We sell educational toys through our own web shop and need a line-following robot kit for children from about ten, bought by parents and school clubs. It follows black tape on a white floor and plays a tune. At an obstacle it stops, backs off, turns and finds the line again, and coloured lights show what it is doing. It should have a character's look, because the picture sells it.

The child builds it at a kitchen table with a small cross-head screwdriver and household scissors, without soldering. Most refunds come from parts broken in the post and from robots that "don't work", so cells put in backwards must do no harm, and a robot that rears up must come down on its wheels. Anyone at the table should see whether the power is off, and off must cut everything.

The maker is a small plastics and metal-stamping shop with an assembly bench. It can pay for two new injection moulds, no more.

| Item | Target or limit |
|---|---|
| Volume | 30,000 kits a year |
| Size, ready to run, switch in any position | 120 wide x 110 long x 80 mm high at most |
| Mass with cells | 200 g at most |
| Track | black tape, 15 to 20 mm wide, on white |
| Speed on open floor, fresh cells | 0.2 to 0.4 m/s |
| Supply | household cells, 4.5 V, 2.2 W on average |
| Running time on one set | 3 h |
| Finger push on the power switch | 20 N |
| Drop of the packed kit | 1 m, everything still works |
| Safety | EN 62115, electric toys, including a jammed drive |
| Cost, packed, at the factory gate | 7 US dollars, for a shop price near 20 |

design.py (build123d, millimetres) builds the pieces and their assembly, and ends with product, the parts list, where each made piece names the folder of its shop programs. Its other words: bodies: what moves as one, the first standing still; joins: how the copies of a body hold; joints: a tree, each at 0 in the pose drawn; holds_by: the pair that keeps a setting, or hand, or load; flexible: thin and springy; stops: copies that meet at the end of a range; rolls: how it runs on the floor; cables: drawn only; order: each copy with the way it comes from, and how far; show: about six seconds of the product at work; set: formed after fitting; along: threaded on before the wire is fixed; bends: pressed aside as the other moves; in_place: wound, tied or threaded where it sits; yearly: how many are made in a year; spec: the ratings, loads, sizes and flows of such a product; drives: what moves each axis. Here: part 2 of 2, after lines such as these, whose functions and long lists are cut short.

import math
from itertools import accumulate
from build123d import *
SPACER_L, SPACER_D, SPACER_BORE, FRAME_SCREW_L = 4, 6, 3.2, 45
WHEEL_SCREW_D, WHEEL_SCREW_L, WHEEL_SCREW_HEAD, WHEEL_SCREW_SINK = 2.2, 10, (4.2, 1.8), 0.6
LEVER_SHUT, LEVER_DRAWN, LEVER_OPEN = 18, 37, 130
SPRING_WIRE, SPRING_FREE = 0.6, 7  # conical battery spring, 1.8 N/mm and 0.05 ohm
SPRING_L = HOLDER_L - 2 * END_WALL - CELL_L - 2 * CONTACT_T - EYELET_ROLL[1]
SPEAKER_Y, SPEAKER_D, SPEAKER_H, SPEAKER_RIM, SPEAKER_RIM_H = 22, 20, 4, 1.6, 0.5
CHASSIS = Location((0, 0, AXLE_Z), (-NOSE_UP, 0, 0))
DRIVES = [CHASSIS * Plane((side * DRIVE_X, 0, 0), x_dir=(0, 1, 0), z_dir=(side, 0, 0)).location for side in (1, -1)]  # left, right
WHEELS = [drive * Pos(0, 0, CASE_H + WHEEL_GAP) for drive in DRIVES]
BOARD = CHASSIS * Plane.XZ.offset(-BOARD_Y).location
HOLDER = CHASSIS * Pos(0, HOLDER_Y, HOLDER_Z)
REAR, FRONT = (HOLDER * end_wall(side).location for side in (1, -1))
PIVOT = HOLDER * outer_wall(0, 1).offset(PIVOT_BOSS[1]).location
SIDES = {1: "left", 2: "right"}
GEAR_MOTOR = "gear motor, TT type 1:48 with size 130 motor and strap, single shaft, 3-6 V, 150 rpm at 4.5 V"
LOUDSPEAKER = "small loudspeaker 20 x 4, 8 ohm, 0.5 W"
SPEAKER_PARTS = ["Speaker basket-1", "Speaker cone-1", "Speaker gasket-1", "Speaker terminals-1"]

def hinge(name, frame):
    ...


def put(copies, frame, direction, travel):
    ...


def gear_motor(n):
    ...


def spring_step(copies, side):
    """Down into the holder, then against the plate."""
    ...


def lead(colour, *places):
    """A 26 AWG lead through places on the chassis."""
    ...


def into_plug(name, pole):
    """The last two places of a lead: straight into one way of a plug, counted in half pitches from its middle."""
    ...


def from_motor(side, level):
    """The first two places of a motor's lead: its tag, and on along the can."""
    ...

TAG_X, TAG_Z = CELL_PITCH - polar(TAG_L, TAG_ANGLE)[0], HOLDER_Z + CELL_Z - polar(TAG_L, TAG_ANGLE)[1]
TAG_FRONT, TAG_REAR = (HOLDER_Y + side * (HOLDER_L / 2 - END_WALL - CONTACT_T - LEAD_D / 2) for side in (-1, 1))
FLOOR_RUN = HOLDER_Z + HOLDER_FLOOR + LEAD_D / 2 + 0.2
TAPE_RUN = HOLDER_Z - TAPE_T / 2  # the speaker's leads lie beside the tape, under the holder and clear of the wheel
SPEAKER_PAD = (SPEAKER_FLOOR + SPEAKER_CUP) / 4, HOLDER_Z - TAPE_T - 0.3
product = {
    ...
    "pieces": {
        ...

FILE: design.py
        "Link plate": {"folder": "link_plate", "material": "brass C260", "finish": "nickel"},
        "Terminal tag": {"folder": "terminal_tag", "material": "brass C260", "finish": "nickel"},
        "Switch jaw": {"folder": "switch_jaw", "material": "phosphor bronze", "finish": "nickel", "flexible": True},
        "Switch lever": {"folder": "switch_lever", "material": "spring steel", "finish": "nickel"},
        "Holder tape": {"folder": "holder_tape", "material": "foam", "finish": "white plastic"},
        "Speaker tape": {"folder": "speaker_tape", "material": "foam", "finish": "white plastic"},
        "Inner case": {"bought": GEAR_MOTOR, "material": "abs", "finish": "#f7e514 plastic", "grams": 5.3},
        "Outer case": {"bought": GEAR_MOTOR, "material": "abs", "finish": "#f7e514 plastic", "grams": 5.3},
        "Case screw": {"bought": GEAR_MOTOR, "material": "zinc steel", "finish": "zinc steel", "grams": 0.2},
        "Motor strap": {"bought": GEAR_MOTOR, "material": "pc", "finish": "clear", "grams": 0.4, "flexible": True},
        "Output shaft": {"bought": GEAR_MOTOR, "material": "nylon", "finish": "white plastic", "grams": 0.8},
        "Motor can": {"bought": GEAR_MOTOR, "material": "zinc steel", "finish": "zinc steel", "grams": 15.9},
        "Motor cap": {"bought": GEAR_MOTOR, "material": "nylon", "finish": "#e4ebe0 plastic", "grams": 1.1},
        "Motor brushes": {"bought": GEAR_MOTOR, "material": "phosphor bronze", "finish": "brass", "grams": 0.02},
        "Wheel screw": {"bought": f"TAPPING {WHEEL_SCREW_D}x{WHEEL_SCREW_L}"},
        "Frame screw": {"bought": "pan-head screw M3 x 45, cross recess, zinc plated", "material": "zinc steel", "finish": "zinc steel", "grams": 2.4, "threads": [{"male": True, "d": 3, "pitch": 0.5, "from": [0, 0, 0], "to": [0, 0, -FRAME_SCREW_L]}]},
        "Frame nut": {"bought": "ISO4032 M3"},
        "Skid nut": {"bought": "DIN1587 M5", "finish": "nickel"},
        "Spacer": {"bought": "round spacer M3 x 4, bore 3.2, outside 6, nylon", "material": "pa6", "finish": "natural white nylon", "grams": 0.09},
        "Tyre": {"bought": "ORING 32x3", "material": "rubber NBR", "finish": "black rubber"},
        "Cable tie": {"bought": "black cable tie 2.5 x 120, nylon, 80 N", "material": "pa66", "finish": "black plastic", "grams": 0.3, "flexible": True},
        "Floor lamp": {"bought": "infrared LED 5 mm, 940 nm, half angle 25 degrees, 20 mA", "material": "epoxy", "finish": "clear", "grams": 0.3},
        "Floor sensor": {"bought": "phototransistor 3 mm, BPW85B, half angle 25 degrees", "material": "epoxy", "finish": "clear", "grams": 0.15},
        "Socket": {"bought": "JST PH socket B2B-PH-K, 2 ways, 2 A", "material": "pa66", "finish": "white plastic", "grams": 0.15},
        "Plug": {"bought": "JST PH plug PHR-2 with crimp contacts, 2 A", "material": "pa66", "finish": "white plastic", "grams": 0.1},
        "Battery socket": {"bought": "JST PH socket B3B-PH-K, 3 ways, 2 A", "material": "pa66", "finish": "white plastic", "grams": 0.2},
        "Battery plug": {"bought": "JST PH plug PHR-3 with two crimp contacts, 2 A", "material": "pa66", "finish": "white plastic", "grams": 0.13},
        "Power lamp": {"bought": "red LED 3.2 x 1.6, surface mounted, 2 mA", "material": "epoxy", "finish": "red plastic", "grams": 0.01},
        "Eyelet": {"bought": "tubular rivet 2.5 x 0.3 x 3, flange 4.2, brass, grips 1.8", "material": "brass", "finish": "brass", "grams": 0.12, "set": True},
        "Spring eyelet": {"bought": "tubular rivet 2.5 x 0.3 x 4, flange 4.2, brass, grips 2.4", "material": "brass", "finish": "brass", "grams": 0.13, "set": True},
        "Pivot rivet": {"bought": "tubular rivet 3 x 0.5 x 6, flange 6, nickel-plated steel, grips 4.2", "material": "steel", "finish": "nickel", "grams": 0.27, "set": True},
        "Pivot washer": {"bought": "ISO7089 M3"},
        "Wave washer": {"bought": "DIN137 M3", "flexible": True},
        "Contact spring": {"bought": f"conical battery spring for AA with rivet eye, nickel-plated spring steel wire {SPRING_WIRE}, free length {SPRING_FREE}, 7 N at {SPRING_L:.0f}", "material": "spring steel", "finish": "nickel", "grams": 0.16, "flexible": True},
        "Cell": {"bought": "CELL AA", "finish": "#3a414b paint", "grams": 23},
        "Speaker basket": {"bought": LOUDSPEAKER, "material": "zinc steel", "finish": "zinc steel", "grams": 2.4},
        "Speaker cone": {"bought": LOUDSPEAKER, "material": "paper or polyester film", "finish": "black", "grams": 0.08, "flexible": True},
        "Speaker gasket": {"bought": LOUDSPEAKER, "material": "grey board", "finish": "grey", "grams": 0.04},
        "Speaker terminals": {"bought": LOUDSPEAKER, "material": "epoxy board with solder pads", "finish": "green", "grams": 0.01},
    },
    "bodies": {
        "frame": [],
        **{f"{side} wheel": [f"Output shaft-{n}", f"Wheel-{n}", f"Tyre-{n}", f"Wheel screw-{n}"] for n, side in SIDES.items()},
        "switch": ["Switch lever-1"],
    },
    "joins": [
        *[[f"Cable tie-{n}", held, "tie"] for n in SIDES for held in ("Face board-1", f"Spacer-{3 - n}")],
        *[[f"Tyre-{n}", f"Wheel-{n}", "press"] for n in SIDES],  # stretched over the rim and held by its own tension
        *[[f"Floor {optic}-{n}", "Face board-1", "solder"] for n in SIDES for optic in ("lamp", "sensor")],
        *[[f"Power lamp-{n}", "Face board-1", "solder"] for n in (1, 2)],
        ["Battery socket-1", "Face board-1", "solder"],
        *[[f"Socket-{n}", "Face board-1", "solder"] for n in range(1, 4)],
        ["Battery plug-1", "Battery socket-1", "press"],
        *[[f"Plug-{n}", f"Socket-{n}", "press"] for n in range(1, 4)],  # held by the plug's locking ribs and its contacts, and pulled out by hand
        ["Skid nut-1", "Face board-1", "solder"],
        *[[f"Holder tape-{n}", f"{half} case-{n}", "glue"] for n in SIDES for half in ("Inner", "Outer")],
        *[["Cell holder-1", f"Holder tape-{n}", "glue"] for n in SIDES],
        ["Speaker tape-1", "Cell holder-1", "glue"],
        ["Speaker basket-1", "Speaker tape-1", "glue"],
        *[[rivet, "Cell holder-1", "stake"] for rivet in ("Eyelet-1", "Eyelet-2", "Pivot rivet-1")],
        *[[f"Spring eyelet-{n}", held, "stake"] for n in (1, 2, 3) for held in ("Cell holder-1", f"Contact spring-{n}")],
        *[[f"Cell-{n}", "Cell holder-1", "snap"] for n in (1, 2, 3)],
    ],
    "joints": [
        *[hinge(f"{side} wheel", DRIVES[n - 1]) for n, side in SIDES.items()],
        {**hinge("switch", REAR), "range": [LEVER_SHUT - LEVER_DRAWN, LEVER_OPEN - LEVER_DRAWN], "holds_by": ["Pivot rivet-1", "Switch lever-1"]},
    ],
    "stops": [{"joint": "switch", "at": end - LEVER_DRAWN, "between": ["Switch lever-1", "Cell holder-1"]} for end in (LEVER_SHUT, LEVER_OPEN)],
    "bends": [["Switch jaw-1", "Switch lever-1"]],
    # At 4.5 V the gear motor gives 150 rpm free and 0.06 N m at 0.75 A stalled; the bridge limits it to 0.45 A, which gives 0.03 N m.
    "drives": [{"joint": f"{side} wheel", "by": [f"Motor can-{n}", f"Output shaft-{n}"], "rated": 0.015, "peak": 0.03, "speed": 900} for n, side in SIDES.items()],
    "rolls": {"along": [0, -1, 0], "wheels": [[f"{side} wheel", f"Tyre-{n}"] for n, side in SIDES.items()]},
    # VCC: 4.5 V from three AA cells, 0.5 A running and 1.1 A at most. The knife switch lies between the middle and the left cell,
    # so opening it cuts the drives and everything else. Battery pair to J1, then the 1.1 A resettable fuse F1 and Q7, which blocks reversed cells, and the two red power lamps.
    # VDD: VCC through a filter, 30 mA for the controller U1 and the sensors. U1 runs down to 1.9 V; the bridge U2 works down to 2 V.
    # Left motor: bridge B of U2, pair to J2. Right motor: bridge A of U2, pair to J3; each limited to 0.45 A, and to less as the cells tire, ramped, and braked by shorting.
    # Speaker: melody chip U4 and transistor Q4, pair to J4. Floor and obstacle sensors sit on the board and reach U1's converter.
    # The battery pair comes as a harness with its tags and plug: the tags drop into their pockets, the plug through the holder's window.
    "cables": [
        lead("red", (TAG_X, TAG_FRONT, TAG_Z), (8.8, -18.9, 15), (4.5, -18.3, FLOOR_RUN), (-1.5, -17.8, FLOOR_RUN - 0.1), (-5.8, -19, FLOOR_RUN - 0.1), (-7.4, -22.5, FLOOR_RUN), (-6.2, -26.4, 15.3), (-2.5, -28.7, 15.9), (3, -29, 16), (13, -26.4, 16.3), (20, -26.5, 17), (23.5, -31, 18), *into_plug("battery", 2)),
        lead("black", (-TAG_X, TAG_REAR, TAG_Z), (-10, 31.6, 15), (-9.2, 27, FLOOR_RUN), (-9.2, 18, FLOOR_RUN), (-9.2, -15, FLOOR_RUN), (-9.2, -22, FLOOR_RUN), (-7.8, -27, 14.6), (-3.5, -30.2, 14.6), (3, -30.8, 14.6), (11, -29, 14.7), (17.3, -27.8, 15.4), (21.3, -31.6, 17.3), *into_plug("battery", 0)),
        lead("red", *from_motor(-1, -1), (-22.6, -38.5, -3.6), (-22.8, -32.5, 4.5), (-21, -28.4, 12), (-20.9, -26.9, 15.6), (-22.2, -25.8, 18.7), (-25.3, -25.3, 20), (-28.4, -25.8, 18.7), (-29.6, -27.1, 15.6), (-29.6, -29.6, 10.5), (-29, -32.5, 2), (-28.2, -36, -6.5), *into_plug("right motor", 1)),
        lead("black", *from_motor(-1, 1), (-20.2, -38.6, 8), (-18.4, -33.3, 12.6), (-18.8, -27, 18), (-22.3, -23.8, 21.8), (-27.4, -23.4, 22.2), (-30.7, -26.2, 18), (-31.2, -29.8, 10.5), (-30.8, -32.5, 2), (-30.2, -36, -6.5), *into_plug("right motor", -1)),
        lead("red", *from_motor(1, 1), (22.6, -39, 4), (26.4, -35.6, -0.8), (29.7, -36.8, -6.6), *into_plug("left motor", 1)),
        lead("black", *from_motor(1, -1), (20.4, -39.3, -5.3), (21.5, -36.2, -5.9), (24.2, -35, -7.4), (26.9, -36.2, -8.9), (28, -39.3, -9.5), *into_plug("left motor", -1)),
        lead("red", (SPEAKER_PAD[0], SPEAKER_Y + 1, SPEAKER_PAD[1]), (14.5, SPEAKER_Y, 11.6), (19.6, 15.5, TAPE_RUN), (19.8, 8, TAPE_RUN), (19.8, -14, TAPE_RUN), (20.4, -22, TAPE_RUN + 0.05), (25.5, -29.5, 12.6), (30.2, -35.5, 13.4), *into_plug("speaker", 1)),
        lead("black", (SPEAKER_PAD[0], SPEAKER_Y - 1, SPEAKER_PAD[1]), (13.6, SPEAKER_Y - 1.6, 11.6), (18.2, 15, TAPE_RUN), (18.4, 8, TAPE_RUN), (18.4, -14, TAPE_RUN), (19, -22.5, TAPE_RUN + 0.05), (24, -30.2, 12.6), (28.2, -36, 13.4), *into_plug("speaker", -1)),
    ],
    "order": [
        {"put": gear_motor(2)},
        put(["Frame screw-1", "Frame screw-2"], CHASSIS, (-1, 0, 0), 55),
        put(["Spacer-1", "Spacer-2"], CHASSIS, (1, 0, 0), 30),
        put(gear_motor(1), CHASSIS, (1, 0, 0), 30),
        put(["Frame nut-1", "Frame nut-2"], CHASSIS, (1, 0, 0), 15),
        {"group": "face", "steps": [
            {"put": ["Face board-1"]},
            put(["Power lamp-2", "Battery socket-1", *[f"Socket-{n}" for n in range(1, 4)]], BOARD, (0, 0, -1), 8),
            put(["Power lamp-1", *[f"Floor {optic}-{n}" for n in SIDES for optic in ("lamp", "sensor")]], BOARD, (0, 0, 1), 8),
            put("Skid nut-1", BOARD, (0, -1, 0), 10)]},
        put("@face", BOARD, (0, 0, 1), 15),
        *[{"put": [f"Cable tie-{n}"], "in_place": "tied"} for n in SIDES],
        *[step for n, side in SIDES.items() for step in (
            {"group": f"{side} road wheel", "steps": [{"put": [f"Wheel-{n}"]}, put(f"Tyre-{n}", WHEELS[n - 1], (0, 0, 1), 10)]},
            put(f"@{side} road wheel", WHEELS[n - 1], (0, 0, 1), 15),
            put(f"Wheel screw-{n}", WHEELS[n - 1], (0, 0, 1), 15))],
        # One end wall at a time, the holder stands on the riveter's horn: a pilot pin takes plate and spring, and the rivet follows it in from outside.
        {"group": "holder", "steps": [
            {"put": ["Cell holder-1"]},
            put(["Link plate-1", "Terminal tag-1"], FRONT, (0, 1, 0), 15),
            spring_step(["Contact spring-2"], -1),
            put(["Eyelet-1", "Eyelet-2", "Spring eyelet-2"], HOLDER, (0, -1, 0), 8),
            put(["Terminal tag-2", "Switch jaw-1"], REAR, (0, 1, 0), 15),
            put("Switch lever-1", REAR, (0, 1, 0), 15),
            spring_step(["Contact spring-1", "Contact spring-3"], 1),
            put(["Spring eyelet-1", "Spring eyelet-3"], HOLDER, (0, 1, 0), 8),
            put("Pivot washer-1", PIVOT, (0, 0, 1), 5),
            put("Wave washer-1", PIVOT, (0, 0, 1), 5),
            put("Pivot rivet-1", PIVOT, (0, 0, 1), 10),
            put("Speaker tape-1", HOLDER, (0, 0, -1), 10),
            put(SPEAKER_PARTS, HOLDER, (0, 0, -1), 30)]},
        put(["Holder tape-1", "Holder tape-2"], HOLDER, (0, 0, 1), 20),
        put("@holder", HOLDER, (0, 0, 1), 30),
        put(["Battery plug-1", *[f"Plug-{n}" for n in range(1, 4)]], BOARD, (0, 0, -1), 8),
        put(["Cell-1", "Cell-2", "Cell-3"], HOLDER, (0, 0, 1), 25),  # each goes in tilted, minus end first against its spring
    ],
    "show": [
        {"move": {"switch": LEVER_SHUT - LEVER_DRAWN}, "seconds": 0.6},
        {"light": True, "seconds": 0.4},
        {"move": {"roll": 160}, "seconds": 1.8},
        {"move": {"roll": 100}, "seconds": 1},
        {"move": {"roll": 260}, "seconds": 1.6},
        {"move": {"switch": LEVER_OPEN - LEVER_DRAWN}, "seconds": 0.6},
    ],
    "spec": {"size": [105, 90, 70], "grams": 162.5, "volts": 4.5, "watts": 2.2, "run_hours": 3, "loads": [{"joint": "switch", "newtons": 20}]},
}
